**Hand-over after customer visit: table-top siphon coffee maker**

The customer runs cafés with a homeware shelf. They want a three-cup siphon coffee maker with its own spirit lamp, used at the table and sold for the home. It is an upper-middle gift product: it must look and feel good, but it isn't a luxury piece. Volume is 50,000 a year.

What they need:
- 360 ml of water a brew, with room to boil. Guests want to watch the water rise and the coffee return.
- Stored assembled on a shelf: at most 400 mm high, 180 mm long, 140 mm wide. Empty mass at most 1.1 kg.
- Stays upright, filled, on a 10 degree slope, with the lamp taken away.
- People push the upper vessel in hard. It must take 100 N downward without damage.
- If grounds block the filter while the lower vessel cools, nothing may break. Their test is a 0.3 bar vacuum.
- The lower vessel comes out for washing by hand, without tools, within 15 seconds. Replacement vessels must fit; vessel suppliers hold diameters to about 2 %.
- One-handed pouring, with a handle that is still firm after years of use.
- A filter that can be washed and used again.
- Somewhere to put the hot, dripping upper vessel.
- Five pots on one filling of spirit. The flame is put out without blowing, and the burner stays on if the lamp is knocked over.
- Food contact to EU 1935/2004.

The maker is an ordinary housewares firm. It has presses, welding, moulding for plastics and rubber, turning and milling, wire forming, casting, woodworking, sewing, polishing, plating and powder coating. It buys from glassworks, potteries, foundries, textile mills, heating-element makers and fastener stockists.

The designer's answer:

**What the brew asks of the stand**

The water climbs about 0.2 m, so steam needs only 2 kPa to lift it. The hard cases come from people and blockages: 100 N down on the upper vessel, and 0.3 bar of vacuum below. The lamp must slide in and out under a hot vessel, and vessels that stray 2 % must still be gripped and sealed.

**A post behind, open in front**

Both vessels are borosilicate glass, since guests watch the brew and the lower one stands over a flame. The globe is 102 mm wide and holds about 430 ml below its neck.

A tripod would fit within 140 mm, but the globe would still need a neck band and a handle for pouring. I hang the globe by its neck from one post, which is also the handle. The post stands 86 mm behind the globe's axis, leaving about 23 mm between grip and glass for fingers.

The base is a horseshoe. Its 101 mm gap lets the lamp through, and its toes reach 30 mm in front of the globe's axis against tipping.

The post and arm are one 8 mm rod of S355 steel. A 100 N push at 86 mm gives 8.6 N m. The weakest post section, at the key flat just above the base, has a modulus of about 41 mm³, so it sees 210 MPa. Clamping the handle adds 20 MPa. Where the arm's thread ends, 48 mm from the load, 4.8 N m on 26 mm³ gives 180 MPa. The steel yields at 355 MPa.

**Gripping a neck that is never the same size**

The neck is 32 mm and its lip 38 mm. A screwed band would have to grow 6 mm in diameter to pass the lip: 19 mm of circumference, or 15 turns at 1.25 mm pitch.

I use two jaws like a clothes peg. They hinge on one pin, and a thumb nut on the arm drives a cone between their tails. Backed off, the nut lets a small torsion spring open the jaws 18 degrees, until the tails meet the rod. The mouth is then 39 mm and the neck comes out sideways. The nut has (48 - 35.7 - 4.5) / 1.25 = 6.2 turns. I estimate 35 N a jaw from 0.3 N m of finger torque, still to be tested.

The jaws are one pressing in 1.5 mm stainless steel, used twice. Turned over, its ears interleave with the first jaw's. EPDM pads with three ridges take up the glass's scatter, and lap over the jaw edges so that the lip lies on rubber.

**Sealing and steadying the funnel**

A straight rubber plug with 0.5 mm of interference loses it all in a neck 2 % over size, which is 0.56 mm on 28 mm. A silicone gasket with a 7 degree taper instead sits 2.3 mm higher or lower. A bead near its foot touches a nominal neck well below the taper and steadies the funnel. In a neck 2 % over size it has 0.2 mm of play a side, so the funnel can lean slightly. A flange lands on the lip after 2.5 mm, with the stem still 4 mm above the globe's floor.

**A filter that pulls itself down**

Cotton flannel washes out and can be used again. It is tied over a 60 mm stainless plate in the funnel's well. A spring through the stem ends in a hook that catches the stem's lower edge. Stretched 22 mm at 0.21 N/mm, it pulls with 4.6 N and presses the cloth on the glass all round. A bead chain lets the user pull the hook into place.

Under 0.3 bar a solid plate 0.8 mm thick would see about 52 MPa. The outer ring of holes leaves 43 % of the metal, so the metal between them averages at most 120 MPa. The steel yields at about 210 MPa, and the peaks at the holes' edges are local.

**A wooden handle that stays tight**

Two walnut grips and a chromed ring are squeezed between a pinned ferrule and the base. With a plain nut, 1 kN stretches the rod and compresses the wood by only about 0.04 mm together, so 0.2 mm of shrinkage would leave the handle loose. Three disc springs in series, squeezed by 0.75 mm together, press with about 1 kN, and 0.2 mm of shrinkage costs roughly a quarter of that. A tenon on the base stops the grips turning. The flat on the rod keeps the arm over the lamp.

**The lamp**

A stainless tank, seamed and welded, sits in a polypropylene holder with a finger tab. It holds about 83 ml, filled to just below the seam. The burner locks on with a twist of 25 degrees and clicks over two pips, which should hold it in a fall. A slotted windbreak shields the flame. The wick's tip is 34.5 mm below the globe. The snuffer cap clears the globe by 19 mm, so the capped lamp still slides underneath.

**Making 50,000 a year**

- Base and trim ring: zinc die castings, chromed. They want draft and even walls, so both are hollow underneath. The base's D-shaped socket is broached after casting.
- Rod: threads rolled, then bent at an inner radius of one diameter, then milled and drilled. Ferrule and thumb nut: turned brass. All are chromed.
- Jaws, tank, burner, windbreak, cap and filter plate: stainless sheet, pressed or drawn, with rounded corners.
- Lid and lamp holder: injection-moulded polypropylene, with draft and no undercuts.
- Gasket and pads: compression moulded, with parting lines off the sealing bands.
- Grips: bored and turned. Pins: cold headed. Springs and hook: formed from wire. Cloth: die-cut and hemmed.

Bought: globe, funnel, disc springs, M8 nut, spring pin, chain, string and wick.

**Order of assembly**

1. Pin the ferrule to the rod and run the thumb nut onto the arm. Slide on grip, ring and grip.
2. Stand the rod in the base. Fit disc springs and nut from below, tighten until the springs are flat, and back off a quarter turn.
3. Glue in the pads. Set the jaw spring in the rod's slit, add the jaws and rivet the pivot pin. Clamp the globe.
4. Push the gasket up the stem. Stake the centre pin in the filter plate, tie on the cloth, and link spring, hook and chain. Hook in the filter, seat the funnel and add the lid.
5. Seam and weld the tank and press it into its holder. Twist on the burner with its wick, then add windbreak and cap.

**Check against the brief**

- 360 ml with room to boil: met, 430 ml. The funnel holds over 550 ml.
- Size: met, 355 x 162 x 123 mm, over lid, tab, boss and legs.
- Mass: estimated at 940 g; to be weighed.
- 10 degree slope: estimated to tip at 15; to be tested.
- 100 N push: the post and the arm's thread hold. The two 1.95 mm prongs beside the arm's slit, which carry the hinge, are the weak point. Levered against the nut's cone, the push puts about 100 x 35 / (35 - 22.1) = 270 N on the arm's tip. If the upper prong takes it alone, 1.5 N m on the 2 mm³ inside its thread gives about 750 MPa, far above yield, and the pivot's hole weakens it further. Before release the arm's end must be made thicker there, and the prongs' shares worked out. They, the hinge, base socket, pads, glass lip and the gasket's flange are to be tested.
- 0.3 bar vacuum: the plate holds. Glass and seal are to be tested.
- Globe out in 15 seconds: no tools and about 6.2 turns; to be timed.
- Vessels 2 % off size: the jaws open far enough. The seal is to be tested at both limits.
- One-handed pouring and a firm handle: to be tested, the handle through a drying cycle.
- Washable filter: met; it unhooks.
- Place for the funnel: met. The upturned lid has a tube that takes the stem.
- Five pots: from cold, at half efficiency, about 60 ml of spirit; to be tested.
- Flame out without blowing: met by the cap. Burner staying on in a fall: to be tested.
- Food contact: to be tested.
- Cost: not costed.

Weak spots, which I accept except for those that I call missed or open:
- The lamp gives an estimated 100 W. At half efficiency cold water then needs about 40 minutes, so the instructions tell the user to fill the globe with kettle-hot water. This is open until the customer has been asked; if they refuse, the burner needs a thicker wick.
- Safe relief of a blocked stem is missed. The steam has to unseat the gasket, and that pressure needs testing. The funnel could jump out and scald someone: with gasket and filter it weighs about 2.2 N, which on the neck's 616 mm² holds down only 3.6 kPa, and the gasket's grip adds an unknown amount. Before release the gasket must get a one-way relief valve, which the model doesn't have, tested to stay shut at the brew's 2 kPa and under the 0.3 bar vacuum, and to open before the funnel lifts. Still to be worked out are its place, as the rubber is only 4.5 mm thick at the waist and the funnel's cup covers its top, and a way out for the steam that is clear of hands.
- A neck 0.5 mm under size lifts the stem to 8.5 mm or more above the floor and leaves more water behind. One 2 % over size nearly uses up the flange's 2.5 mm.
- The lid's tube would dip into a full brew, so the lid stays off until the coffee has gone down.
- Keeping the spirit in a lamp on its side is missed. It can weep through the 0.8 mm air hole, under the burner, which sits metal on metal on the tank's neck, and along the wick. The wick can set that spirit alight, so before release the lamp must be changed to keep its spirit in when it lies on its side, and a fall test must show it. Still to be worked out are an air inlet that lets no spirit out, a seal under the burner that bears its heat, and a wick that feeds the flame without dripping; the model has none of these.

design.py (build123d, millimetres) builds the pieces and their assembly, and ends with product, the parts list, where each made piece names the folder of its shop programs. Its other words: bodies: what moves as one, the first standing still; joins: how the copies of a body hold; joints: a tree, each at 0 in the pose drawn; after: joints that move first; holds_by: the pair that keeps a setting, or hand, or load; loose: taken away before the rest moves; stops: copies that meet at the end of a range; followers: pushed along until they touch; springs: their two ends; order: each copy with the way it comes from, and how far; show: about six seconds of the product at work; comes_out: pulls right out; in_place: wound, tied or threaded where it sits; carries: the load of its use; yearly: how many are made in a year; spec: the ratings, loads, sizes and flows of such a product; turn: leaves its place by turning.

FILE: design.py
"""Three-cup siphon coffee maker: stand, globe, funnel with filter, and spirit lamp."""
from math import cos, radians, tan

from build123d import *


POST_X, ARM_Z = 86, 192
GLASS, SHEET, CLOTH = 2, 0.5, 0.5  # thicknesses
CORE_DRAFT, CAST_FILLET, MOULD_FILLET = 2, 0.8, 0.6

# Base
BASE_OUTER, BASE_INNER = (31, 61.5), (17.5, 50.5)  # centre and radius of the horseshoe's two curves
BASE_H, BASE_FALL, BASE_DRAFT, BASE_EDGE = 11.5, 1, 4, 1.5  # the top falls from the boss toward the toes
BASE_TOE, TOE_SLOPE, TOE_R = -30, 30, 4.5
BOSS_R, BOSS_KNEE, BOSS_COVE, BOSS_TOP_R, BOSS_H = 17, (16.3, 12), 25, 10.5, 23
BASE_WALL, BASE_RIB, BASE_RIBS_X, NUT_SEAT = 2.5, 2.4, (0, 30, 60), 13  # hollow underside
BOSS_ROOM = [(BOSS_R - BASE_WALL, 0), (13.8, 11), (9.2, 20), (9, NUT_SEAT)]  # round the hub that holds the rod

# Rod and handle
ROD_D, PITCH, BEND_R, ARM_THREAD_X = 8, 1.25, 12, 48  # ISO M8 at both ends, 6e before plating
ROD_HOLE, ROD_FOOT, POST_THREAD_Z, ROD_CHAMFER = 8.2, 1.5, NUT_SEAT, 0.5
KEY_FLAT, KEY_LENGTH, FLAT_RUNOUT = 3, 25, 3  # a flat keys the rod in the base
SOCKET_PLAY, SOCKET_STOCK, SOCKET_DRAFT = 0.05, 0.1, 1  # the base's D-hole is cored small and broached; plating halves the play
HEX_AF, HEX_H = 13, 6.8  # ISO 4032 M8 nut, run down until the washers are flat and backed off a quarter turn
WASHER_D, WASHER_BORE, WASHER_T, WASHER_H, WASHERS = 16, 8.2, 0.9, 1, 3  # DIN 2093 A16, 1.25 high when free; in series they keep 1 kN on the wood
GRIP_R, GRIP_END_R, GRIP_EDGE, HANDLE_LENGTH, SLANT = 14.2, 9.5, 1, 122, 15
RING_R, RING_T = 14.7, 7.5
RING_WALL = 2  # cored from below
FERRULE_D, FERRULE_H, FERRULE_CHAMFER = 16, 15, 1
FERRULE_BORE = 8.1  # pinned from behind as the rod's shoulder; the hole lies in the post's neutral plane
CROSS_PIN_D, CROSS_PIN_LENGTH, CROSS_PIN_WALL, CROSS_PIN_DEPTH = 3, 14, 0.6, 14.2  # ISO 8752 spring pin
MORTISE_L, MORTISE_W, MORTISE_DEPTH, TENON_H, TENON_PLAY = 14.6, 4, 5.6, 5, 0.3  # a tenon on the boss keeps the handle from turning
HANDLE_Z, FERRULE_Z = BOSS_H + HANDLE_LENGTH / 2, BOSS_H + HANDLE_LENGTH
CROSS_PIN_Z = FERRULE_Z + FERRULE_H / 2

# Vessels; an outline's corners are (radius, height, corner radius)
NECK_R, STEM_R = 16, 8.5
GLOBE_Z, GLOBE_R, GLOBE_H, LIP_R, LIP_H, LIP_LEAD = 95, 51, 112, 19, 6.5, 1.5
GLOBE = [(0, 0), (15, 0, 80), (GLOBE_R, 13, 33), (GLOBE_R, 58, 36), (NECK_R, 87.5, 4), (NECK_R, GLOBE_H - LIP_H / 2)]
MARK_D, MARK_Z, MARK_ANGLES = 1.6, 44, (-90, -78)
STEM_GAP = 6.5  # 4 with the gasket's flange down on the lip, which leaves room for a bead under the hook
FUNNEL_Z, FUNNEL_H, WELL_R, RIM_R, RIM_BEAD = GLOBE_Z + GLASS + STEM_GAP, 248, 33.5, 44, 1.5
FUNNEL = [(STEM_R, 0), (STEM_R, 110, 4), (WELL_R, 120, 6), (WELL_R, 128.5, 3), (40.3, 135, 8), (RIM_R, FUNNEL_H - RIM_BEAD)]
GASKET_Z, GASKET_H, GASKET_R, GASKET_SHOULDER, GASKET_TAPER = 183, 34, 14.75, 26.5, 7
GASKET_FLANGE = [(GASKET_R, GASKET_SHOULDER), (17.5, GASKET_SHOULDER), (18.5, GASKET_H), (17.2, GASKET_H)]
GASKET_BORE = [(10, GASKET_H - 3), (STEM_R, GASKET_SHOULDER), (8.45, 17.5), (7.75, 15.5), (7.75, 9), (8.45, 7), (STEM_R, 0)]  # tight in the waist, which has room to swell
GASKET_WAIST_R, GASKET_NOSE_H = 13, 4
GASKET_WAIST_Z = GASKET_SHOULDER - (GASKET_R - GASKET_WAIST_R) / tan(radians(GASKET_TAPER))
GASKET_NOSE = [(11, 0), (GASKET_WAIST_R, GASKET_NOSE_H), (GASKET_WAIST_R, GASKET_WAIST_Z)]
GASKET_CREST_R, GASKET_BEAD_R = 14.1, 1.5  # a bead is the second bearing, at the foot of the neck
LID_R, LID_WALL, LID_SKIRT_R, LID_SKIRT_H, LID_TUBE_R, LID_TUBE_H = 49, 2.5, 48.2, 12.5, 15.7, 64.5
LID_SKIRT_WALL, LID_TUBE_WALL, LID_FILLET = (1.8, 1.2), (2.6, 1), 0.5  # walls at root and tip
LID_RIBS, LID_RIB_R, LID_RIB_T, LID_RIB_DRAFT, LID_RIB_LEAD = 6, 11, 2, 0.55, 8  # they steady the parked funnel and clear its hook
LID_VENT = (4, 1.2, 0.8)  # three ribs keep the lid from sealing
LID_Z = FUNNEL_Z + FUNNEL_H + LID_VENT[2] + LID_WALL

# Neck clamp
JAW_T = 1.5  # pressed from sheet
COLLAR_R, COLLAR_H, COLLAR_FROM, COLLAR_TO = 20.3, 16, 21, 158
RIB_Z, RIB_ARC, RIB_R, RIB_PROUD, GUSSET_X, GUSSET_SLOPE = 4, 72, 1.5, 0.5, 30, 6
PAD_R, PAD_W, PAD_LIP, PAD_ARC = 16.5, 3.4, 0.8, 120  # the liners lap over the collar's edges and carry the globe's lip
RIDGE_R, RIDGE_STEP, PAD_SQUEEZE = 1, 6.5, 0.3  # three ridges of 50 Shore A are the clamp's spring
TAIL_X, TAIL_BLEND = 35, 3
TAIL_GAP, FLANGE_FRONT = 6.9, 4.6  # from the rod's axis to a tail's web, and to its flanges' front corners
SEAT_R = 7.6  # each tail's end is flared to cup the nut's cone, which carries the globe's overhang
PIVOT_X, PIVOT_HEAD_D, PIVOT_HEAD_H, PIVOT_HEAD_R = 25.5, 6, 1.8, 1.5
PIVOT_D, PIVOT_HOLE, PIVOT_TAIL_D, PIVOT_FOOT_D, PIVOT_FOOT_H = 3, 3.1, 2.5, 4.2, 0.7  # a shoulder rivet
TONGUE_T, TONGUE_X, SLIT_W, SLIT_X = 6.4, 32, 2.5, 29  # the rod's end: flats for the ears, a slit for the spring
EAR_R, EAR_PLAY, EAR_GAP = 3.4, 0.1, 0.25  # play on the tongue, and from ear to ear
TAIL_SHIFT, ROD_TIP_X = (JAW_T + EAR_GAP) / 2, PIVOT_X - EAR_R
TAIL_H, HINGE_H = TONGUE_T + 2 * EAR_PLAY + 2 * TAIL_SHIFT, TONGUE_T + 2 * EAR_PLAY + 8 * TAIL_SHIFT
OPENER_WIRE, OPENER_R, OPENER_LEG, OPENER_WRAP, OPENER_FREE = 0.5, 2, 9.8, 1180, 55  # torsion spring on the pivot, wound 55 degrees tighter than free
KNURL_MODULE, KNURL_TEETH = 0.3, 80
NUT_D, NUT_T, NUT_CHAMFER = KNURL_MODULE * (KNURL_TEETH + 2), 4.5, 0.7
CONE_R, CONE_TIP_R, CONE_ANGLE = 8, 5, 30  # the nut's cone spreads the tails: 0.3 N m gives 35 N a jaw
CONE_SLOPE = 1 / tan(radians(CONE_ANGLE))
CONE_H, NUT_X = (CONE_R - CONE_TIP_R) * CONE_SLOPE, TAIL_X + (CONE_R - SEAT_R) * CONE_SLOPE
NUT_OPEN, JAW_OPEN = int(360 * (ARM_THREAD_X - NUT_X - NUT_T) / PITCH), 18  # the thread's run-out stops the nut; drawn plain

# Filter
PLATE_Z, PLATE_R, PLATE_H = FUNNEL_Z + 120.4, 30, 3.3  # the spring squeezes the cloth under the rim by a fifth
PLATE_T, PLATE_EDGE = 0.8, 2.4  # bears 0.3 bar on a clogged cloth
PLATE = [(0, 0), (PLATE_R, 0, PLATE_EDGE), (PLATE_R, PLATE_H)]  # under the cloth
PLATE_HOLES = [(10, 4, 8), (20, 6, 12)]  # pitch radius, diameter, count
GATHER_FROM, GATHER_H = 20, 3.5  # without its folds
STRING_R, STRING_D, STRING_END = 8, 0.8, 8
HEM_R, HEM_GAP, STITCH_R, STITCH_D, STITCHES = 12, 5, 10.5, 0.2, 24  # the edge of the cut disc is overlocked, folded round the string and sewn down
HEM_Z, FOLD_R, FOLD_EDGE = -GATHER_H - STRING_D / 2, STRING_R - STRING_D / 2, 0.45 * STRING_D
CLOTH_LINE = [(0, PLATE_H + CLOTH), (PLATE_R + CLOTH, PLATE_H + CLOTH, 1.2 * CLOTH), (PLATE_R + CLOTH, -CLOTH, PLATE_EDGE + CLOTH), (GATHER_FROM, -CLOTH, 2),
              (STITCH_R, HEM_Z, 2), (STRING_R + STRING_D / 4, HEM_Z + STRING_D, FOLD_EDGE), (FOLD_R, HEM_Z + STRING_D, FOLD_EDGE), (FOLD_R, -GATHER_H)]
HEM_LINE = [CLOTH_LINE[-1], (FOLD_R, HEM_Z, FOLD_EDGE), (HEM_R, HEM_Z)]
PIN_D, PIN_HOLE, PIN_COLLAR_D, PIN_COLLAR_T, PIN_LENGTH = 3, 3.1, 5.5, 1.2, 9  # centre pin
PIN_HEAD_D, PIN_HEAD_T, PIN_EYE_D, PIN_EYE_Z = 4.5, 1, 1.4, -6.5
SPRING_D, SPRING_WIRE = 8, 0.8  # coils and end loops are drawn as one tube
SPRING_COILS, SPRING_FREE, SPRING_FITTED = 46, 50, 72  # pulls with 4.6 N
SPRING_TOP = PLATE_Z + PIN_EYE_Z + 0.1
SPRING_Z = SPRING_TOP - SPRING_FITTED
HOOK_WIRE, HOOK_EYE_R, HOOK_EYE_ARC, HOOK_BEND_R, HOOK_REACH, HOOK_TIP = 1.2, 2.5, 290, 1.8, 10, 8
HOOK_Z = SPRING_Z + (SPRING_WIRE + HOOK_WIRE) / 2 - HOOK_EYE_R
HOOK_DROP = HOOK_Z - FUNNEL_Z + HOOK_WIRE / 2
BEAD_D, BEAD_COUNT, BEAD_STEP, CHAIN_WIRE, CHAIN_CURL, CHAIN_HANG = 2.4, 14, 24, 0.4, 7.8, 3.9  # on the globe's floor
CHAIN_AT = (2.4, 0, HOOK_Z - HOOK_DROP - CHAIN_HANG)

# Lamp
HOLDER_R, HOLDER_FOOT_R, HOLDER_H, HOLDER_EDGE, HOLDER_WALL, HOLDER_TURN = 38, 37.5, 26.5, 5, 2, 170
TAB_R, TAB_T, TAB_H, TAB_EDGE, TAB_DRAFT = 59, 7.5, 18.5, 1.5, 1
HOLDER_RIBS, HOLDER_RIB_T, HOLDER_RIB_H, HOLDER_GRIP = 6, 1.2, 14, 0.05  # ribs that grip the tank
GATE_DISH_R, GATE_DISH_H = 6, 0.6  # sinks the gate's scar
DIMPLE_R, DIMPLE_W, DIMPLE_H, DIMPLE_DEPTH = 49, 9, 13.5, 0.6
TANK_R, TANK_H, SEAM_R, SEAM_EDGE, SHOULDER_H = 34.5, 25, 37.5, 0.7, 7.5
TANK_NECK_R, TANK_NECK_H, FILLER_D = 13, 22, 18
STEP_R, STEP_H, STEP_FOOT = 17.5, 3, 1  # a step centres the windbreak and seats the cap
PIP_R, PIP_PROUD, PIP_DEPTH = 1.6, 0.8, 5  # two pips on the neck for the burner's bayonet
TANK_CUP = [(0, 0), (TANK_R, 0, 4), (TANK_R, TANK_H - SHEET, 1), (SEAM_R - 1.5 * SHEET, TANK_H - SHEET)]
TANK_TOP = [(0, TANK_NECK_H), (TANK_NECK_R, TANK_NECK_H, 2), (TANK_NECK_R, SHOULDER_H + STEP_H, STEP_FOOT), (STEP_R, SHOULDER_H + STEP_H, 1.5),
            (STEP_R, SHOULDER_H, STEP_FOOT), (28, SHOULDER_H, 10), (TANK_R + SHEET, SHEET, 1.5), (SEAM_R, SHEET, SEAM_EDGE)]
SEAM_Z = HOLDER_H + 2 * SHEET
SHOULDER_Z, BURNER_Z = SEAM_Z + SHOULDER_H, SEAM_Z + TANK_NECK_H
WICK_D, WICK_HOLE, WICK_PROUD, WICK_DROP, WICK_CURL = 6, 5.5, 3, 54.4, 30  # its spare length lies curled on the tank's floor
WICK_TUBE_R, WICK_TUBE_H, THIMBLE_R, THIMBLE_H, VENT_D, VENT_R = 5, 8, 13.7, 9.5, 0.8, 8.2
BAYONET_TURN, BAYONET_CORNER = 25, 0.4  # under each slot a springy ramp draws the burner down and clicks over the pip
BAYONET = [(7.4, -6.25), (7.4, -5.25), (1.3, -5.25), (1.3, -3.2), (-7.4, -3.2), (-7.4, -11), (-3.8, -11), (-3.8, -6.6), (-1.3, -6.1), (-0.5, -6.25)]
WICK_HOLDER = [(0, WICK_TUBE_H), (WICK_TUBE_R, WICK_TUBE_H, 1.5), (WICK_TUBE_R, SHEET, 2), (THIMBLE_R, SHEET, 2), (THIMBLE_R, -THIMBLE_H)]
CAP_R, CAP_H, CAP_Z = 15, 37.5, SHOULDER_Z + STEP_H + 0.1
CAP = [(0, CAP_H), (CAP_R, CAP_H, 13), (CAP_R, 0)]
WINDBREAK_FOOT_R, WINDBREAK_R, WINDBREAK_LIP_R, WINDBREAK_H, WINDBREAK_TURN = 32, 37, 40, 36.5, -65
WINDBREAK = [(0, 0), (WINDBREAK_FOOT_R, 0, 6), (WINDBREAK_R, WINDBREAK_H, 2), (WINDBREAK_LIP_R, WINDBREAK_H)]
WINDBREAK_T, WINDBREAK_HOLE = 0.6, 2 * (STEP_R + STEP_FOOT)
SLOT_W, SLOT_LENGTH, SLOT_Z, SLOT_GROUPS, SLOT_STEP = 4.5, 16.5, 21.5, 5, 15
SLOT_ANGLES = [360 * group / SLOT_GROUPS + k * SLOT_STEP for group in range(SLOT_GROUPS) for k in (-1, 0, 1)]

UP, DOWN, ON_FOOT = (Align.CENTER, Align.CENTER, Align.MIN), (Align.CENTER, Align.CENTER, Align.MAX), (Align.CENTER, Align.MIN)
SLANTED = Plane.XY.rotated((0, -SLANT, 0))
OPENER_ROOT = Rot(0, 0, OPENER_WRAP % 360 / 2) * Pos(OPENER_R, 0, -TAIL_SHIFT) * Rot(-90, 0, 0)  # where the jaw spring's rear leg leaves the coil


def wall(outline, thickness):
    """Half section of a round shell, from its outside. The outline ends at the open rim."""
    with BuildSketch(Plane.XZ) as section:
        with BuildLine():
            FilletPolyline([p[:2] for p in outline], radius=[p[2] for p in outline[1:-1]])
            offset(amount=thickness, side=Side.LEFT if outline[-1][1] > outline[0][1] else Side.RIGHT)
        make_face()
    return section.sketch


def horseshoe(inset):
    """The base's legs, or with an inset the hollow under them."""
    with BuildPart() as legs:
        with BuildSketch():
            for (x, r), grow, mode in ((BASE_OUTER, -inset, Mode.ADD), (BASE_INNER, inset, Mode.SUBTRACT)):
                SlotCenterPoint((BASE_TOE, 0), (x, 0), 2 * (r + grow), mode=mode)
            split(bisect_by=Plane.YZ.offset(BASE_TOE - 1))
        extrude(amount=BOSS_KNEE[1], taper=BASE_DRAFT)
        split(bisect_by=Plane((POST_X, 0, BASE_H - inset)).rotated((0, -BASE_FALL, 0)), keep=Keep.BOTTOM)
        split(bisect_by=Plane.YZ.offset(BASE_TOE).rotated((0, TOE_SLOPE, 0)).offset(inset))
        fillet(legs.edges().filter_by(Axis.Y).group_by(Axis.Z)[-1], TOE_R - inset)
    return legs.part


def key_section(grow):
    """The rod's foot with its flat."""
    with BuildSketch() as section:
        Circle(ROD_D / 2 + grow)
        split(bisect_by=Plane.YZ.offset(KEY_FLAT + grow), keep=Keep.BOTTOM)
    return section.sketch


def make_base(broached=True):
    post, through_post = Axis((POST_X, 0, 0), (0, 0, 1)), Plane.XZ.shift_origin((POST_X, 0, 0))
    with BuildPart() as hollow:
        add(horseshoe(BASE_WALL))
        with BuildSketch(Plane.XZ), Locations([(x, BASE_H) for x in BASE_RIBS_X]):
            Trapezoid(BASE_RIB, BASE_H, 90 - CORE_DRAFT, rotation=180, align=ON_FOOT)
        extrude(amount=BASE_OUTER[1], both=True, mode=Mode.SUBTRACT)
        fillet(hollow.edges().filter_by_position(Axis.Z, 1, BOSS_H), CAST_FILLET)
        with BuildSketch(through_post) as room:
            Polygon((0, 0), *BOSS_ROOM, (0, NUT_SEAT), align=None)
            fillet(room.vertices().filter_by(lambda v: v.X > 1 and v.Y > 1), CAST_FILLET)
        revolve(axis=post)
    with BuildPart() as base:
        add(horseshoe(0))
        fillet(base.edges().filter_by_position(Axis.Z, 1, BOSS_H), BASE_EDGE)
        with BuildSketch(through_post) as boss:
            with BuildLine():
                edge = Polyline((BOSS_TOP_R, BOSS_H), (0, BOSS_H), (0, 0), (BOSS_R, 0), BOSS_KNEE)
                RadiusArc(edge @ 1, edge @ 0, BOSS_COVE)
            make_face()
            fillet(boss.vertices().filter_by(lambda v: v.X > 1 and v.Y > 1), CAST_FILLET)
        revolve(axis=post)
        add(hollow.part, mode=Mode.SUBTRACT)
        with BuildSketch(Plane((POST_X, 0, NUT_SEAT))):
            add(key_section(SOCKET_PLAY if broached else SOCKET_PLAY - SOCKET_STOCK))
        extrude(amount=BOSS_H - NUT_SEAT, taper=0 if broached else SOCKET_DRAFT, mode=Mode.SUBTRACT)
        with BuildSketch(Plane((POST_X, 0, BOSS_H))):
            SlotOverall(MORTISE_L - TENON_PLAY, MORTISE_W - TENON_PLAY, rotation=90)
            Circle(ROD_D / 2 + TENON_PLAY, mode=Mode.SUBTRACT)
        extrude(amount=TENON_H, taper=CORE_DRAFT)
    return base.part


def make_rod():
    """Origin where the axes of post and arm cross."""
    foot, tip = ROD_FOOT - ARM_Z, ROD_TIP_X - POST_X
    with BuildPart() as rod:
        with BuildLine(Plane.XZ):
            FilletPolyline((0, foot), (0, 0), (tip, 0), radius=BEND_R)
        with BuildSketch(Plane.XY.offset(foot)):
            Circle(ROD_D / 2)
        sweep()
        chamfer(rod.faces().filter_by(GeomType.PLANE).edges(), ROD_CHAMFER)
        with BuildSketch(Plane.XZ):
            with Locations([(tip, side * (TONGUE_T + ROD_D) / 2) for side in (1, -1)]):
                RectangleRounded(2 * (TONGUE_X - ROD_TIP_X + FLAT_RUNOUT), ROD_D, FLAT_RUNOUT)
            with Locations((tip, 0)):
                SlotOverall(2 * (SLIT_X - ROD_TIP_X), SLIT_W)
            with Locations((0, CROSS_PIN_Z - ARM_Z)):
                Circle(CROSS_PIN_D / 2)
            with Locations((KEY_FLAT + ROD_D / 2, foot)):
                RectangleRounded(ROD_D, 2 * (KEY_LENGTH + FLAT_RUNOUT), FLAT_RUNOUT)
        extrude(amount=ROD_D, both=True, mode=Mode.SUBTRACT)
        with Locations((PIVOT_X - POST_X, 0, 0)):
            Hole(PIVOT_HOLE / 2, ROD_D)
    return rod.part


def make_ferrule():
    with BuildPart() as ferrule:
        Cylinder(FERRULE_D / 2, FERRULE_H, align=UP)
        chamfer(ferrule.edges().sort_by(Axis.Z)[-1], FERRULE_CHAMFER)
        Hole(FERRULE_BORE / 2)
        with Locations(Plane((0, FERRULE_D / 2, FERRULE_H / 2), z_dir=(0, 1, 0))):
            Hole(CROSS_PIN_D / 2, CROSS_PIN_DEPTH)
    return ferrule.part


def make_cross_pin():
    with BuildPart() as pin:
        Cylinder(CROSS_PIN_D / 2, CROSS_PIN_LENGTH, align=UP)
        Hole(CROSS_PIN_D / 2 - CROSS_PIN_WALL)
    return pin.part


def make_grip():
    """The upper half of the handle; the lower one is the same, turned over. Origin at the handle's middle."""
    end = HANDLE_LENGTH / 2
    with BuildPart() as grip:
        with BuildSketch(Plane.XZ) as section:
            with BuildLine():
                side = ThreePointArc((GRIP_END_R, -end), (GRIP_R, 0), (GRIP_END_R, end))
                Polyline(side @ 1, (ROD_HOLE / 2, end), (ROD_HOLE / 2, -end), side @ 0)
            make_face()
            fillet(section.vertices().group_by(Axis.X)[-1], GRIP_EDGE)
        revolve(axis=Axis.Z)
        split(bisect_by=SLANTED.offset(RING_T / 2))
        with BuildSketch(Plane.XY.offset(end)):
            SlotOverall(MORTISE_L, MORTISE_W, rotation=90)
        extrude(amount=-MORTISE_DEPTH, mode=Mode.SUBTRACT)
    return grip.part

def make_trim_ring():
    middle, width, height = (RING_R + ROD_HOLE / 2) / 2, RING_R - ROD_HOLE / 2, 2 * RING_T + 2
    with BuildPart() as hollow:
        with BuildSketch(Plane.XZ), Locations((middle, 0)):
            Trapezoid(width - 2 * RING_WALL, height, 87)
        revolve(axis=Axis.Z)
        split(bisect_by=SLANTED.offset(RING_T / 2 - RING_WALL), keep=Keep.BOTTOM)
        fillet(hollow.faces().sort_by(Axis.Z)[-1].edges(), CAST_FILLET)
    with BuildPart() as ring:
        with BuildSketch(Plane.XZ), Locations((middle, 0)):
            Trapezoid(width, height, 89)
        revolve(axis=Axis.Z)
        split(bisect_by=SLANTED.offset(RING_T / 2), keep=Keep.BOTTOM)
        split(bisect_by=SLANTED.offset(-RING_T / 2))
        add(hollow.part, mode=Mode.SUBTRACT)
    return ring.part


def make_base_nut():
    with BuildPart() as nut:
        with BuildSketch():
            RegularPolygon(HEX_AF / 2, 6, major_radius=False)
        extrude(amount=HEX_H)
        Hole(ROD_D / 2)
    return nut.part

def make_lock_washer():
    """A disc spring as fitted, its rim upward."""
    bore, rim, top = WASHER_BORE / 2, WASHER_D / 2, WASHER_H / 2
    with BuildPart() as washer:
        with BuildSketch(Plane.XZ):
            Polygon((bore, -top), (rim, top - WASHER_T), (rim, top), (bore, WASHER_T - top), align=None)
        revolve(axis=Axis.Z)
    return washer.part


def jaw_form(grow):
    """What a jaw is pressed over: collar, channel, two beads, a gusset and the cone's seat. Grown by the sheet, it is the jaw's outside."""
    r, web, seat = COLLAR_R - JAW_T + grow, TAIL_GAP + grow, SEAT_R + grow / cos(radians(CONE_ANGLE))
    rib_r, rib_from = r + RIB_PROUD - RIB_R, 90 - RIB_ARC / 2
    with BuildPart() as flare:
        with Locations(Plane.YZ.offset(TAIL_X)):
            Cone(0, 2 * seat, 2 * seat * CONE_SLOPE, rotation=(0, 0, 180))
        with Locations((TAIL_X, 0, -TAIL_SHIFT)):
            Box(2 * SEAT_R, 4 * seat, TAIL_H + 2 * grow, mode=Mode.INTERSECT)
    with BuildPart() as form:
        with BuildSketch(Plane.YZ), Locations((0, -TAIL_SHIFT)):
            RectangleRounded(2 * web, TAIL_H + 2 * grow, JAW_T + grow)
        extrude(amount=POST_X)
        Cylinder(r, 4 * COLLAR_H, rotation=(0, 0, -90))
        fillet(form.edges(Select.NEW), TAIL_BLEND + JAW_T - grow)
        with BuildSketch(Plane.XZ.rotated((0, 0, rib_from))), Locations((rib_r, RIB_Z), (rib_r, -RIB_Z)):
            Circle(RIB_R)
        revolve(axis=Axis.Z, revolution_arc=RIB_ARC)
        with Locations((0, 0, RIB_Z), (0, 0, -RIB_Z)), PolarLocations(rib_r, 2, rib_from, RIB_ARC, endpoint=True):
            Sphere(RIB_R, rotation=(0, 0, 180))
        with BuildSketch(Plane((GUSSET_X, web - RIB_R, -TAIL_SHIFT), z_dir=(-1, tan(radians(GUSSET_SLOPE)), 0))):
            Circle(RIB_R)
        extrude(amount=COLLAR_R)
        add(flare.part)
    return form.part


def make_jaw():
    """The rear jaw; turned over it is the front one, and their ears interleave. Origin at the neck's middle."""
    root, tip = Vector(COLLAR_R - JAW_T / 2, 0).rotate(Axis.Z, COLLAR_FROM), Vector(POST_X, 0).rotate(Axis.Z, COLLAR_TO)
    with BuildPart() as jaw:
        add(jaw_form(JAW_T))
        add(jaw_form(0), mode=Mode.SUBTRACT)
        with BuildSketch() as trim:
            Polygon((0, 0), root, (ROD_TIP_X, FLANGE_FRONT), (ROD_TIP_X, 0), (TAIL_X, TAIL_GAP), (TAIL_X, tip.Y), tip, align=None)
            with Locations((PIVOT_X, 0)):
                Circle(EAR_R)
            fillet(trim.vertices().filter_by(lambda v: COLLAR_R < v.X < TONGUE_X and v.Y > 1), JAW_T)
        extrude(amount=COLLAR_H / 2, both=True, mode=Mode.INTERSECT)
        with Locations((PIVOT_X, 0, 0)):
            Hole(PIVOT_HOLE / 2)
    return jaw.part


def make_jaw_pad():
    with BuildPart() as pad:
        with BuildSketch(Plane.XZ.rotated((0, 0, 90 - PAD_ARC / 2))):
            with Locations((PAD_R + PAD_W / 2, 0)):
                RectangleRounded(PAD_W, COLLAR_H + 2 * PAD_LIP, MOULD_FILLET)
            with Locations((COLLAR_R, 0)):
                Rectangle(2 * JAW_T, COLLAR_H, mode=Mode.SUBTRACT)
            with Locations((NECK_R - PAD_SQUEEZE + RIDGE_R, 0)), GridLocations(0, RIDGE_STEP, 1, 3):
                Circle(RIDGE_R)
        revolve(axis=Axis.Z, revolution_arc=PAD_ARC)
    return pad.part


def make_jaw_spring():
    """Opens the jaws: each leg ends in a gusset. Its coils are drawn as one ring"""
    with BuildPart() as spring:
        Cylinder(OPENER_R + 0.55 * OPENER_WIRE, 2 * TAIL_SHIFT + 1.1 * OPENER_WIRE)
        for over in (0, 180):
            with Locations(Rot(over, 0, 0) * OPENER_ROOT):
                Cylinder(OPENER_WIRE / 2, OPENER_LEG, align=UP)
        Hole(OPENER_R - 0.55 * OPENER_WIRE)
    return spring.part


def make_thumb_nut():
    """Tapped M8, with a straight knurl. The cone stands on z = 0."""
    with BuildPart() as nut:
        Cylinder(NUT_D / 2, NUT_T, align=DOWN)
        chamfer(nut.edges().filter_by(GeomType.CIRCLE), NUT_CHAMFER)
        Cone(CONE_R, CONE_TIP_R, CONE_H, align=UP)
        Hole(ROD_D / 2)
        with BuildSketch(), PolarLocations(NUT_D / 2, KNURL_TEETH, 180 / KNURL_TEETH):
            Trapezoid(2.4 * KNURL_MODULE, 2.25 * KNURL_MODULE, 70, rotation=90, align=ON_FOOT)
        extrude(amount=-NUT_T, mode=Mode.SUBTRACT)
    return nut.part


def make_pivot_pin(riveted=True):
    """Its thin tail leads it through the ears, and is spun flat on the shoulder, so that they stay free."""
    end_d = PIVOT_FOOT_D if riveted else PIVOT_TAIL_D
    with BuildPart() as pin:
        Cylinder(PIVOT_HEAD_D / 2, PIVOT_HEAD_H, align=UP)
        fillet(pin.edges().sort_by(Axis.Z)[-1], PIVOT_HEAD_R)
        Cylinder(PIVOT_D / 2, HINGE_H, align=DOWN)
        with Locations((0, 0, -HINGE_H)):
            Cylinder(end_d / 2, PIVOT_FOOT_H * (PIVOT_FOOT_D / end_d) ** 2, align=DOWN)
    return pin.part


def make_globe():
    with BuildPart() as globe:
        revolve(wall(GLOBE, GLASS), Axis.Z)
        with BuildSketch(Plane.XZ) as lip, Locations((LIP_R, GLOBE_H)):
            Rectangle(LIP_R - NECK_R + GLASS, LIP_H, align=Align.MAX)
            fillet(lip.vertices().group_by(Axis.X)[-1], LIP_R - NECK_R)
            fillet(lip.vertices().group_by(Axis.X)[0].sort_by(Axis.Y)[-1], LIP_LEAD)
        revolve(axis=Axis.Z)
        with BuildSketch(*[Plane.YZ.rotated((0, 0, angle)).offset(GLOBE_R) for angle in MARK_ANGLES]), Locations((0, MARK_Z)):
            Circle(MARK_D / 2)
        extrude(amount=-GLASS / 5, mode=Mode.SUBTRACT)
    return globe.part


def make_funnel():
    with BuildPart() as funnel:
        revolve(wall(FUNNEL, GLASS), Axis.Z)
        with Locations((0, 0, FUNNEL_H - RIM_BEAD)):
            Torus(RIM_R - GLASS / 2, RIM_BEAD)
    return funnel.part


def make_gasket():
    """A taper bung of 30 Shore A, drawn free. About 20 N wedge its taper into the neck's mouth; the bead keeps the funnel upright."""
    with BuildPart() as gasket:
        with BuildSketch(Plane.XZ) as section:
            Polygon(*GASKET_FLANGE, *GASKET_BORE, *GASKET_NOSE, align=None)
            fillet(section.vertices().filter_by(lambda v: v.X > STEM_R + 1 and 1 < v.Y < GASKET_H - 1), MOULD_FILLET)
            with Locations((GASKET_CREST_R - GASKET_BEAD_R, GASKET_NOSE_H + GASKET_BEAD_R)):
                Circle(GASKET_BEAD_R)
        revolve(axis=Axis.Z)
    return gasket.part


def make_lid():
    """Origin on top. Upturned, its tube holds the funnel's stem."""
    reach = LID_TUBE_R - LID_RIB_R - MOULD_FILLET
    with BuildPart() as ribs:
        with BuildSketch(Plane.XY.offset(-LID_WALL)), PolarLocations(LID_RIB_R + reach / 2, LID_RIBS, 30):
            Rectangle(reach, LID_RIB_T)
        extrude(amount=LID_WALL - LID_TUBE_H, taper=LID_RIB_DRAFT)
        with Locations((0, 0, -LID_TUBE_H)):
            Cone(LID_RIB_R + reach, LID_RIB_R, LID_RIB_LEAD, align=UP, mode=Mode.SUBTRACT)
    with BuildPart() as lid:
        with BuildSketch(Plane.XZ) as section:
            Rectangle(LID_R, LID_WALL, align=(Align.MIN, Align.MAX))
            fillet(section.vertices().group_by(Axis.X)[-1].sort_by(Axis.Y)[-1], 2 * MOULD_FILLET)
            for r, height, (root, tip) in ((LID_SKIRT_R, LID_SKIRT_H, LID_SKIRT_WALL), (LID_TUBE_R, LID_TUBE_H, LID_TUBE_WALL)):
                tip_r = r - 0.35 * (root - tip)
                Polygon((r, -LID_WALL), (r - root, -LID_WALL), (tip_r - tip, -height), (tip_r, -height), align=None)
            fillet(section.vertices().filter_by(lambda v: 1 < v.X < LID_R and -LID_SKIRT_H < v.Y < 0), LID_FILLET)
        revolve(axis=Axis.Z)
        with Locations((0, 0, -LID_WALL)), PolarLocations(RIM_R - GLASS / 2, 3):
            Box(*LID_VENT, align=DOWN)
        fillet(lid.edges(Select.LAST).group_by(Axis.Z)[-1], MOULD_FILLET)
        add(ribs.part)
    return lid.part


def make_filter_plate():
    with BuildPart() as plate:
        revolve(wall(PLATE, PLATE_T), Axis.Z)
        Hole(PIN_HOLE / 2)
        for radius, d, count in PLATE_HOLES:
            with PolarLocations(radius, count):
                Hole(d / 2)
    return plate.part


def make_filter_cloth():
    """A hemmed disc, laid over the plate and drawn shut under it. The string leaves the hem at a gap."""
    with BuildPart() as cloth:
        for line in (CLOTH_LINE, HEM_LINE):
            revolve(wall(line, CLOTH), Axis.Z)
        with Locations((0, 0, HEM_Z)), PolarLocations(STITCH_R, STITCHES):
            Cylinder(STITCH_D / 2, CLOTH)
        with Locations((FOLD_R, 0, HEM_Z + CLOTH / 3)):
            Box(HEM_R, HEM_GAP, GATHER_H, align=(Align.MIN, Align.CENTER, Align.MAX), mode=Mode.SUBTRACT)
    return cloth.part


def make_drawstring():
    """Drawn tight and knotted; its ends are cut short"""
    with BuildPart() as string:
        Torus(STRING_R, STRING_D / 2, rotation=(0, 0, 180))
        with Locations((STRING_R + STRING_D / 4, 0, -1.2 * STRING_D)):
            Sphere(STRING_D, rotation=(0, 90, 0))
            for side in (1, -1):
                Cylinder(STRING_D / 2, STRING_END, rotation=(side * 95, 30, 0), align=UP)
    return string.part


def make_centre_pin(staked=True):
    """Origin on the collar, under the plate."""
    end_d = PIN_HEAD_D if staked else PIN_D
    with BuildPart() as pin:
        Cylinder(PIN_COLLAR_D / 2, PIN_COLLAR_T, align=DOWN)
        with Locations((0, 0, PLATE_T)):
            Cylinder(PIN_D / 2, PIN_LENGTH + PLATE_T, align=DOWN)
            Cylinder(end_d / 2, PIN_HEAD_T * (PIN_HEAD_D / end_d) ** 2, align=UP)
        with Locations(Plane.YZ.shift_origin((0, 0, PIN_EYE_Z))):
            Hole(PIN_EYE_D / 2)
    return pin.part


def make_spring():
    """The room that it takes when stretched, from the loop in the hook's eye to the loop in the pin's."""
    with BuildPart() as spring:
        Cylinder(SPRING_D / 2, SPRING_FITTED, align=UP)
        Hole(SPRING_D / 2 - SPRING_WIRE)
    return spring.part


def make_hook():
    """Origin at the middle of the eye."""
    with BuildPart() as hook:
        with BuildLine(Plane.XZ) as path:
            eye = CenterArc((0, 0), HOOK_EYE_R, 180 - HOOK_EYE_ARC, HOOK_EYE_ARC)
            FilletPolyline(eye @ 1, (-HOOK_EYE_R, -HOOK_DROP), (-HOOK_REACH, -HOOK_DROP), (-HOOK_REACH, HOOK_TIP - HOOK_DROP), radius=HOOK_BEND_R)
        with BuildSketch(Plane(path.wire() @ 0, z_dir=path.wire() % 0)):
            Circle(HOOK_WIRE / 2)
        sweep()
    return hook.part


def make_bead_chain():
    """Hangs from its end ring on -x, and lies curled round the origin."""
    with BuildPart() as chain:
        with PolarLocations(CHAIN_CURL, BEAD_COUNT, 180, BEAD_COUNT * BEAD_STEP):
            Sphere(BEAD_D / 2)
        with BuildSketch(Plane.XZ), Locations((-CHAIN_CURL, 0)):
            Circle(CHAIN_WIRE / 2)
        revolve(axis=Axis.Z, revolution_arc=(BEAD_COUNT - 1) * BEAD_STEP)
        with BuildSketch(Plane.YZ.offset(-CHAIN_CURL)):
            Rectangle(CHAIN_WIRE, CHAIN_HANG, align=ON_FOOT)
            with Locations((0, CHAIN_HANG)):
                Circle(HOOK_WIRE / 2 + CHAIN_WIRE)
                Circle(HOOK_WIRE / 2, mode=Mode.SUBTRACT)
        extrude(amount=BEAD_D / 4, both=True)
    return chain.part


def make_lamp_holder():
    top, length = Plane.XY.offset(HOLDER_H), TAB_R - HOLDER_R
    crests = [Plane.YZ.rotated((0, 0, 360 * (k + 0.5) / HOLDER_RIBS)).offset(TANK_R - HOLDER_GRIP) for k in range(HOLDER_RIBS)]
    with BuildPart() as tab:
        with BuildSketch(top), Locations((TAB_R, 0)):
            Rectangle(length + 1, TAB_T, align=(Align.MAX, Align.CENTER))
        extrude(amount=-TAB_H, taper=TAB_DRAFT)
        flank = Plane.XZ.offset(TAB_T / 2).shift_origin((DIMPLE_R, -TAB_T / 2, HOLDER_H)).rotated((TAB_DRAFT, 0, 0))
        with BuildSketch(flank.offset(-DIMPLE_DEPTH)), Locations((0, -TAB_H)):
            SlotOverall(2 * DIMPLE_H, DIMPLE_W, rotation=90)
        mirror(extrude(amount=1, taper=-30, mode=Mode.SUBTRACT), Plane.XZ, mode=Mode.SUBTRACT)
        fillet(tab.edges().filter_by(lambda e: e.center().X > TAB_R - 1 and abs(e.center().Y) > 1), TAB_EDGE)
        with BuildSketch(top.offset(-TAB_H)), Locations((TAB_R - HOLDER_WALL, 0)):  # cored from below
            RectangleRounded(length - HOLDER_WALL - MOULD_FILLET, TAB_T - 2 * HOLDER_WALL, 1, align=(Align.MAX, Align.CENTER))
        extrude(amount=TAB_H - HOLDER_WALL, taper=TAB_DRAFT, mode=Mode.SUBTRACT)
        fillet(tab.edges(Select.LAST).group_by(Axis.Z)[-1], MOULD_FILLET)
    with BuildPart() as holder:
        revolve(wall([(0, 0), (HOLDER_FOOT_R, 0, HOLDER_EDGE), (HOLDER_R, HOLDER_H + 1)], HOLDER_WALL), Axis.Z)
        split(bisect_by=top, keep=Keep.BOTTOM)
        add(tab.part)
        fillet(holder.edges(Select.NEW).filter_by_position(Axis.Z, 0, HOLDER_H - 1), MOULD_FILLET)
        with BuildSketch(*crests), Locations((0, HOLDER_WALL)):
            Trapezoid(HOLDER_RIB_T, HOLDER_RIB_H, 90 - TAB_DRAFT, align=ON_FOOT)
        extrude(amount=0.8 * HOLDER_WALL)
        Cone(GATE_DISH_R, GATE_DISH_R / 2, GATE_DISH_H, align=UP, mode=Mode.SUBTRACT)
    return holder.part


def make_tank_cup():
    with BuildPart() as cup:
        revolve(wall(TANK_CUP, SHEET), Axis.Z)
    return cup.part


def make_tank_top(seamed=True):
    """Its rim is rolled round the cup's flange and welded, above the level of the fuel. The seamer's chuck pushes out the pips."""
    rim = [(SEAM_R, -2 * SHEET, SEAM_EDGE), (TANK_R + 1, -2 * SHEET)] if seamed else [(SEAM_R, -4.5 * SHEET)]
    with BuildPart() as top:
        revolve(wall(TANK_TOP + rim, SHEET), Axis.Z)
        Hole(FILLER_D / 2)
        if seamed:
            with Locations((0, 0, TANK_NECK_H - PIP_DEPTH)):
                with PolarLocations(TANK_NECK_R + PIP_PROUD - PIP_R, 2, 90):
                    Sphere(PIP_R, rotation=(0, 0, 180))
                    Sphere(PIP_R - SHEET, rotation=(0, 0, 180), mode=Mode.SUBTRACT)
                Cylinder(TANK_NECK_R - SHEET, 3 * PIP_R, mode=Mode.SUBTRACT)
    return top.part


def make_wick_holder():
    """Shuts the filler with its flat, locked by two bayonet slots. The tank breathes through a pinhole."""
    with BuildPart() as holder:
        revolve(wall(WICK_HOLDER, SHEET), Axis.Z)
        Hole(WICK_HOLE / 2)
        with Locations((-VENT_R, 0)):
            Hole(VENT_D / 2)
        with BuildSketch(Plane.XZ, Plane.XZ.rotated((0, 0, 180))) as slot:
            Polygon(*BAYONET, align=None)
            fillet(slot.vertices(), BAYONET_CORNER)
        extrude(amount=CAP_R, mode=Mode.SUBTRACT)
    return holder.part


def make_wick():
    with BuildPart() as wick:
        with BuildLine():
            FilletPolyline((0, 0, 0), *[(x * WICK_CURL, y * WICK_CURL, -WICK_DROP) for x, y in ((0, 0), (1, 0), (0, 1))], radius=WICK_D)
        with BuildSketch():
            Circle(WICK_D / 2)
        sweep()
    return wick.part

def make_snuffer_cap():
    with BuildPart() as cap:
        revolve(wall(CAP, SHEET), Axis.Z)
    return cap.part


def make_windbreak():
    with BuildPart() as windbreak:
        revolve(wall(WINDBREAK, WINDBREAK_T), Axis.Z)
        Hole(WINDBREAK_HOLE / 2)
        with BuildSketch(*[Plane.YZ.rotated((0, 0, angle)) for angle in SLOT_ANGLES]), Locations((0, SLOT_Z)):
            SlotOverall(SLOT_LENGTH, SLOT_W, rotation=90)
        extrude(amount=WINDBREAK_LIP_R, mode=Mode.SUBTRACT)
    return windbreak.part

if __name__ == "__main__":
    grip, washer, jaw, pad = make_grip(), make_lock_washer(), make_jaw(), make_jaw_pad()
    assembly = Compound(children=[
        Location((0, 0, 0)) * make_base(),  # Base-1
        Location((POST_X, 0, ARM_Z)) * make_rod(),  # Rod-1
        Location((POST_X, 0, FERRULE_Z)) * make_ferrule(),  # Ferrule-1
        Location((POST_X, FERRULE_D / 2, CROSS_PIN_Z), (90, 0, 0)) * make_cross_pin(),  # Cross pin-1
        Location((POST_X, 0, HANDLE_Z)) * grip,  # Grip-1
        Location((POST_X, 0, HANDLE_Z)) * make_trim_ring(),  # Trim ring-1
        Location((POST_X, 0, HANDLE_Z), (0, 180, 0)) * grip,  # Grip-2
        *[Location((POST_X, 0, NUT_SEAT - (k + 0.5) * WASHER_H), (180 * k, 0, 0)) * washer for k in range(WASHERS)],  # Lock washer
        Location((POST_X, 0, NUT_SEAT - WASHERS * WASHER_H - HEX_H)) * make_base_nut(),  # Base nut-1
        Location((NUT_X, 0, ARM_Z), (0, -90, 0)) * make_thumb_nut(),  # Thumb nut-1
        *[Location((0, 0, ARM_Z), (over, 0, 0)) * jaw for over in (0, 180)],  # Jaw
        *[Location((0, 0, ARM_Z), (over, 0, 0)) * pad for over in (0, 180)],  # Jaw pad
        Location((PIVOT_X, 0, ARM_Z + HINGE_H / 2)) * make_pivot_pin(),  # Pivot pin-1
        Location((PIVOT_X, 0, ARM_Z)) * make_jaw_spring(),  # Jaw spring-1
        Location((0, 0, GLOBE_Z)) * make_globe(),  # Globe-1
        Location((0, 0, FUNNEL_Z)) * make_funnel(),  # Funnel-1
        Location((0, 0, GASKET_Z)) * make_gasket(),  # Gasket-1
        Location((0, 0, LID_Z)) * make_lid(),  # Lid-1
        Location((0, 0, PLATE_Z)) * make_filter_plate(),  # Filter plate-1
        Location((0, 0, PLATE_Z)) * make_filter_cloth(),  # Filter cloth-1
        Location((0, 0, PLATE_Z - GATHER_H)) * make_drawstring(),  # Drawstring-1
        Location((0, 0, PLATE_Z), (0, 0, 90)) * make_centre_pin(),  # Centre pin-1
        Location((0, 0, SPRING_Z), (0, 0, 90)) * make_spring(),  # Spring-1
        Location((0, 0, HOOK_Z)) * make_hook(),  # Hook-1
        Location(CHAIN_AT) * make_bead_chain(),  # Bead chain-1
        Location((0, 0, 0), (0, 0, HOLDER_TURN)) * make_lamp_holder(),  # Lamp holder-1
        Location((0, 0, SEAM_Z - TANK_H)) * make_tank_cup(),  # Tank cup-1
        Location((0, 0, SEAM_Z)) * make_tank_top(),  # Tank top-1
        Location((0, 0, BURNER_Z)) * make_wick_holder(),  # Wick holder-1
        Location((0, 0, BURNER_Z + WICK_TUBE_H + WICK_PROUD)) * make_wick(),  # Wick-1
        Location((0, 0, SHOULDER_Z), (0, 0, WINDBREAK_TURN)) * make_windbreak(),  # Windbreak-1
        Location((0, 0, CAP_Z)) * make_snuffer_cap(),  # Snuffer cap-1
    ])


def made(folder, material, finish, **more):
    return {"folder": folder, "material": material, "finish": finish, **more}


def m8(male, start, end):
    return {"male": male, "d": ROD_D, "pitch": PITCH, "from": start, "to": end}


def put(copy, way, travel):
    return {"put": [copy], "from": way, "travel": travel}


STAINLESS, SPRING_STEEL, POLISHED = "stainless steel 304", "stainless spring steel 301", "polished stainless steel"
ABOVE, BELOW, LEFT, FRONT, REAR = [0, 0, 1], [0, 0, -1], [-1, 0, 0], [0, -1, 0], [0, 1, 0]
PIVOT = [PIVOT_X, 0, ARM_Z]
REAR_LEG, FRONT_LEG = [list((Location(PIVOT, (over, 0, 0)) * OPENER_ROOT * Pos(0, 0, OPENER_LEG)).position) for over in (0, 180)]
GLOBE_OUT, FUNNEL_OUT, LID_OFF, LAMP_OUT, CAP_OFF = 45, 120, 70, 120, 50

product = {
    "name": "Siphon coffee maker",
    "yearly": 50000,
    "pieces": {
        "Base": made("base", "zinc", "chrome"),
        "Rod": made("rod", "structural steel S355", "chrome", threads=[
            m8(True, [0, 0, ROD_FOOT - ARM_Z], [0, 0, POST_THREAD_Z - ARM_Z]),
            m8(True, [ROD_TIP_X - POST_X, 0, 0], [ARM_THREAD_X - POST_X, 0, 0])]),
        "Ferrule": made("ferrule", "brass C360", "chrome"),
        "Cross pin": {"bought": f"spring pin ISO 8752 {CROSS_PIN_D} x {CROSS_PIN_LENGTH}", "material": SPRING_STEEL, "finish": "stainless steel"},
        "Grip": made("grip", "walnut", "walnut"),
        "Trim ring": made("trim_ring", "zinc", "chrome"),
        "Lock washer": {"bought": "disc spring DIN 2093 A16", "material": SPRING_STEEL, "finish": "stainless steel"},
        "Base nut": {"bought": "ISO4032 M8"},
        "Thumb nut": made("thumb_nut", "brass C360", "chrome", threads=[m8(False, [0, 0, -NUT_T], [0, 0, CONE_H])]),
        "Jaw": made("jaw", STAINLESS, POLISHED),
        "Jaw pad": made("jaw_pad", "rubber EPDM", "black rubber"),
        "Pivot pin": made("pivot_pin", STAINLESS, "stainless steel", set=True),
        "Jaw spring": made("jaw_spring", SPRING_STEEL, "stainless steel"),
        "Globe": {"bought": "borosilicate siphon globe, 360 ml", "material": "glass", "finish": "clear", "grams": 140},
        "Funnel": {"bought": "borosilicate siphon funnel with stem, 3 cups", "material": "glass", "finish": "clear", "grams": 185},
        "Gasket": made("gasket", "silicone", "black rubber"),
        "Lid": made("lid", "PP", "black plastic"),
        "Filter plate": made("filter_plate", STAINLESS, "stainless steel"),
        "Filter cloth": made("filter_cloth", "fabric", "#efe8d0 fabric"),  # hemmed cotton flannel; water passes its weave, which is drawn solid
        "Drawstring": {"bought": f"cotton twine {STRING_D} mm", "material": "cotton", "finish": "white fabric", "grams": 0.1},
        "Centre pin": made("centre_pin", STAINLESS, "stainless steel", set=True),
        "Spring": made("spring", STAINLESS, "stainless steel"),  # spring-hard wire
        "Hook": made("hook", STAINLESS, "stainless steel"),
        "Bead chain": {"bought": f"ball chain {BEAD_D} mm with end ring", "material": STAINLESS, "finish": "stainless steel", "grams": 1},
        "Lamp holder": made("lamp_holder", "PP", "black plastic"),
        "Tank cup": made("tank_cup", STAINLESS, "stainless steel"),
        "Tank top": made("tank_top", STAINLESS, POLISHED, set=True),
        "Wick holder": made("wick_holder", STAINLESS, "stainless steel"),
        "Wick": {"bought": "round cotton wick 6 mm", "material": "cotton", "finish": "white fabric", "grams": 2},
        "Windbreak": made("windbreak", STAINLESS, POLISHED),
        "Snuffer cap": made("snuffer_cap", STAINLESS, POLISHED),
    },
    "bodies": {
        "stand": ["Base-1"],
        "thumb nut": ["Thumb nut-1"],
        "rear jaw": ["Jaw-1", "Jaw pad-1"],
        "front jaw": ["Jaw-2", "Jaw pad-2"],
        "globe": ["Globe-1"],
        # The filter unhooks from the funnel for washing
        "funnel": ["Funnel-1", "Gasket-1", "Filter plate-1", "Filter cloth-1", "Drawstring-1", "Centre pin-1", "Spring-1", "Hook-1", "Bead chain-1"],
        "lid": ["Lid-1"],
        # The burner comes off with a twist, for filling
        "lamp": ["Lamp holder-1", "Tank cup-1", "Tank top-1", "Wick holder-1", "Wick-1", "Windbreak-1"],
        "cap": ["Snuffer cap-1"],
    },
    "joins": [
        ["Cross pin-1", "Ferrule-1", "press"], ["Cross pin-1", "Rod-1", "press"],
        ["Jaw pad-1", "Jaw-1", "glue"], ["Jaw pad-2", "Jaw-2", "glue"],
        ["Gasket-1", "Funnel-1", "press"],  # stretched over the stem, up to the cup
        ["Centre pin-1", "Filter plate-1", "stake"], ["Drawstring-1", "Filter cloth-1", "sew"],
        ["Filter cloth-1", "Funnel-1", "rests"],  # held down by the spring, not by its weight
        ["Bead chain-1", "Hook-1", "crimp"],  # only the end ring is fast; the beads hang limp
        ["Tank top-1", "Tank cup-1", "crimp"], ["Tank top-1", "Tank cup-1", "weld"],  # rolled, then laser-welded all round to hold the spirit
        ["Tank cup-1", "Lamp holder-1", "press"], ["Windbreak-1", "Tank top-1", "rests"],
        ["Wick-1", "Wick holder-1", "press"],  # pinched in the hole, and pulled through it to set the flame
    ],
    "joints": [
        # On a thinner neck, nut and jaws close a little past 0
        {"name": "thumb nut", "type": "screw", "on": "stand", "moves": "thumb nut", "at": [NUT_X, 0, ARM_Z], "axis": [1, 0, 0], "pitch": PITCH, "range": [0, NUT_OPEN]},
        {"name": "rear jaw", "type": "hinge", "on": "stand", "moves": "rear jaw", "at": PIVOT, "axis": BELOW, "range": [0, JAW_OPEN]},
        {"name": "front jaw", "type": "hinge", "on": "stand", "moves": "front jaw", "at": PIVOT, "axis": ABOVE, "range": [0, JAW_OPEN]},
        {"name": "globe", "type": "slide", "on": "stand", "moves": "globe", "at": [0, 0, ARM_Z], "axis": LEFT, "range": [0, GLOBE_OUT], "comes_out": True,
         "after": {"thumb nut": NUT_OPEN}, "holds_by": ["Jaw pad-1", "Globe-1"]},
        # The funnel also leans unsealed in the neck while the water heats, and a hard push sinks it 2.5 mm, to the gasket's flange
        {"name": "funnel", "type": "slide", "on": "globe", "moves": "funnel", "at": [0, 0, ARM_Z], "axis": ABOVE, "range": [0, FUNNEL_OUT], "loose": True,
         "holds_by": ["Gasket-1", "Globe-1"]},
        {"name": "lid", "type": "slide", "on": "funnel", "moves": "lid", "at": [0, 0, LID_Z], "axis": ABOVE, "range": [0, LID_OFF], "loose": True},
        # The lamp stands free on the table, between the base's legs
        {"name": "lamp", "type": "slide", "on": "stand", "moves": "lamp", "at": [0, 0, 0], "axis": LEFT, "range": [0, LAMP_OUT], "loose": True},
        {"name": "cap", "type": "slide", "on": "lamp", "moves": "cap", "at": [0, 0, SHOULDER_Z], "axis": ABOVE, "range": [0, CAP_OFF], "loose": True,
         "after": {"lamp": LAMP_OUT}},
    ],
    "stops": [{"joint": "rear jaw", "at": JAW_OPEN, "between": ["Jaw-1", "Rod-1"]}, {"joint": "front jaw", "at": JAW_OPEN, "between": ["Jaw-2", "Rod-1"]}],
    "followers": [{"joint": "rear jaw", "between": ["Jaw-1", "Thumb nut-1"], "toward": 1}, {"joint": "front jaw", "between": ["Jaw-2", "Thumb nut-1"], "toward": 1}],
    "springs": [{"copy": "Spring-1", "from": ["funnel", [0, 0, SPRING_TOP]], "to": ["funnel", [0, 0, SPRING_Z]]},
                {"copy": "Jaw spring-1", "from": ["rear jaw", REAR_LEG], "to": ["front jaw", FRONT_LEG]}],
    "order": [
        {"put": ["Base-1"]},
        {"group": "post", "steps": [
            {"put": ["Rod-1"]}, put("Ferrule-1", BELOW, 160), put("Cross pin-1", REAR, 20), put("Thumb nut-1", LEFT, 30),
            put("Grip-1", BELOW, 145), put("Trim ring-1", BELOW, 95), put("Grip-2", BELOW, 85)]},
        put("@post", ABOVE, 30), *[put(f"Lock washer-{k + 1}", BELOW, 25) for k in range(WASHERS)], put("Base nut-1", BELOW, 25),
        {"group": "rear jaw", "steps": [{"put": ["Jaw-1"]}, put("Jaw pad-1", FRONT, 30)]},
        {"group": "front jaw", "steps": [{"put": ["Jaw-2"]}, put("Jaw pad-2", REAR, 30)]},
        put("Jaw spring-1", LEFT, 10), put("@rear jaw", REAR, 20), put("Globe-1", FRONT, 45), put("@front jaw", FRONT, 25), put("Pivot pin-1", ABOVE, 20),
        {"group": "funnel", "steps": [
            {"put": ["Funnel-1"]}, put("Gasket-1", BELOW, 125),
            {"group": "filter", "steps": [
                {"put": ["Filter plate-1"]}, put("Centre pin-1", BELOW, 10), {"put": ["Spring-1"], "in_place": "threaded"},
                {"put": ["Filter cloth-1"], "in_place": "tied"}, {"put": ["Drawstring-1"], "in_place": "tied"}]},
            put("@filter", ABOVE, 210), {"put": ["Hook-1"], "in_place": "opened"}, {"put": ["Bead chain-1"], "in_place": "opened"}]},
        put("@funnel", ABOVE, FUNNEL_OUT), put("Lid-1", ABOVE, LID_OFF),
        {"group": "lamp", "steps": [
            {"put": ["Lamp holder-1"]},
            {"group": "tank", "steps": [{"put": ["Tank cup-1"]}, put("Tank top-1", ABOVE, 10)]}, put("@tank", ABOVE, 30),
            {"put": ["Wick holder-1"], "turn": {"at": [0, 0, 0], "axis": ABOVE, "angle": BAYONET_TURN}, "from": ABOVE, "travel": 15},
            {"put": ["Wick-1"], "in_place": "threaded"},
            put("Windbreak-1", ABOVE, 35), put("Snuffer cap-1", ABOVE, 45)]},
        put("@lamp", LEFT, LAMP_OUT),
    ],
    "carries": [{"on": ["Funnel-1"], "newtons": 4}],
    "spec": {
        "size": [162, 123, 355],
        "loads": [{"on": "Funnel-1", "newtons": 100, "way": BELOW},
                  {"in": "Globe-1", "bar": 0.3},  # a vacuum, as the globe cools behind a clogged cloth
                  {"joint": "thumb nut", "newton_metres": 1}],
        "hot": {"Wick-1": 900},
        "flows": [{"of": "water", "bar": 0.05, "in": [25, 0, GLOBE_Z + 30], "out": [25, 0, PLATE_Z + 30]}],
    },
    "show": [
        {"move": {"lamp": LAMP_OUT, "lid": LID_OFF}, "seconds": 0.8},
        {"move": {"cap": CAP_OFF, "lid": 0}, "seconds": 0.6},
        {"move": {"cap": 0, "funnel": FUNNEL_OUT}, "seconds": 0.9},
        {"move": {"thumb nut": NUT_OPEN}, "seconds": 1},
        {"move": {"globe": GLOBE_OUT}, "seconds": 0.6},
        {"move": {"globe": 0}, "seconds": 0.6},
        {"move": {"thumb nut": 0}, "seconds": 1},
        {"move": {"funnel": 0, "lamp": 0}, "seconds": 1},
    ],
}
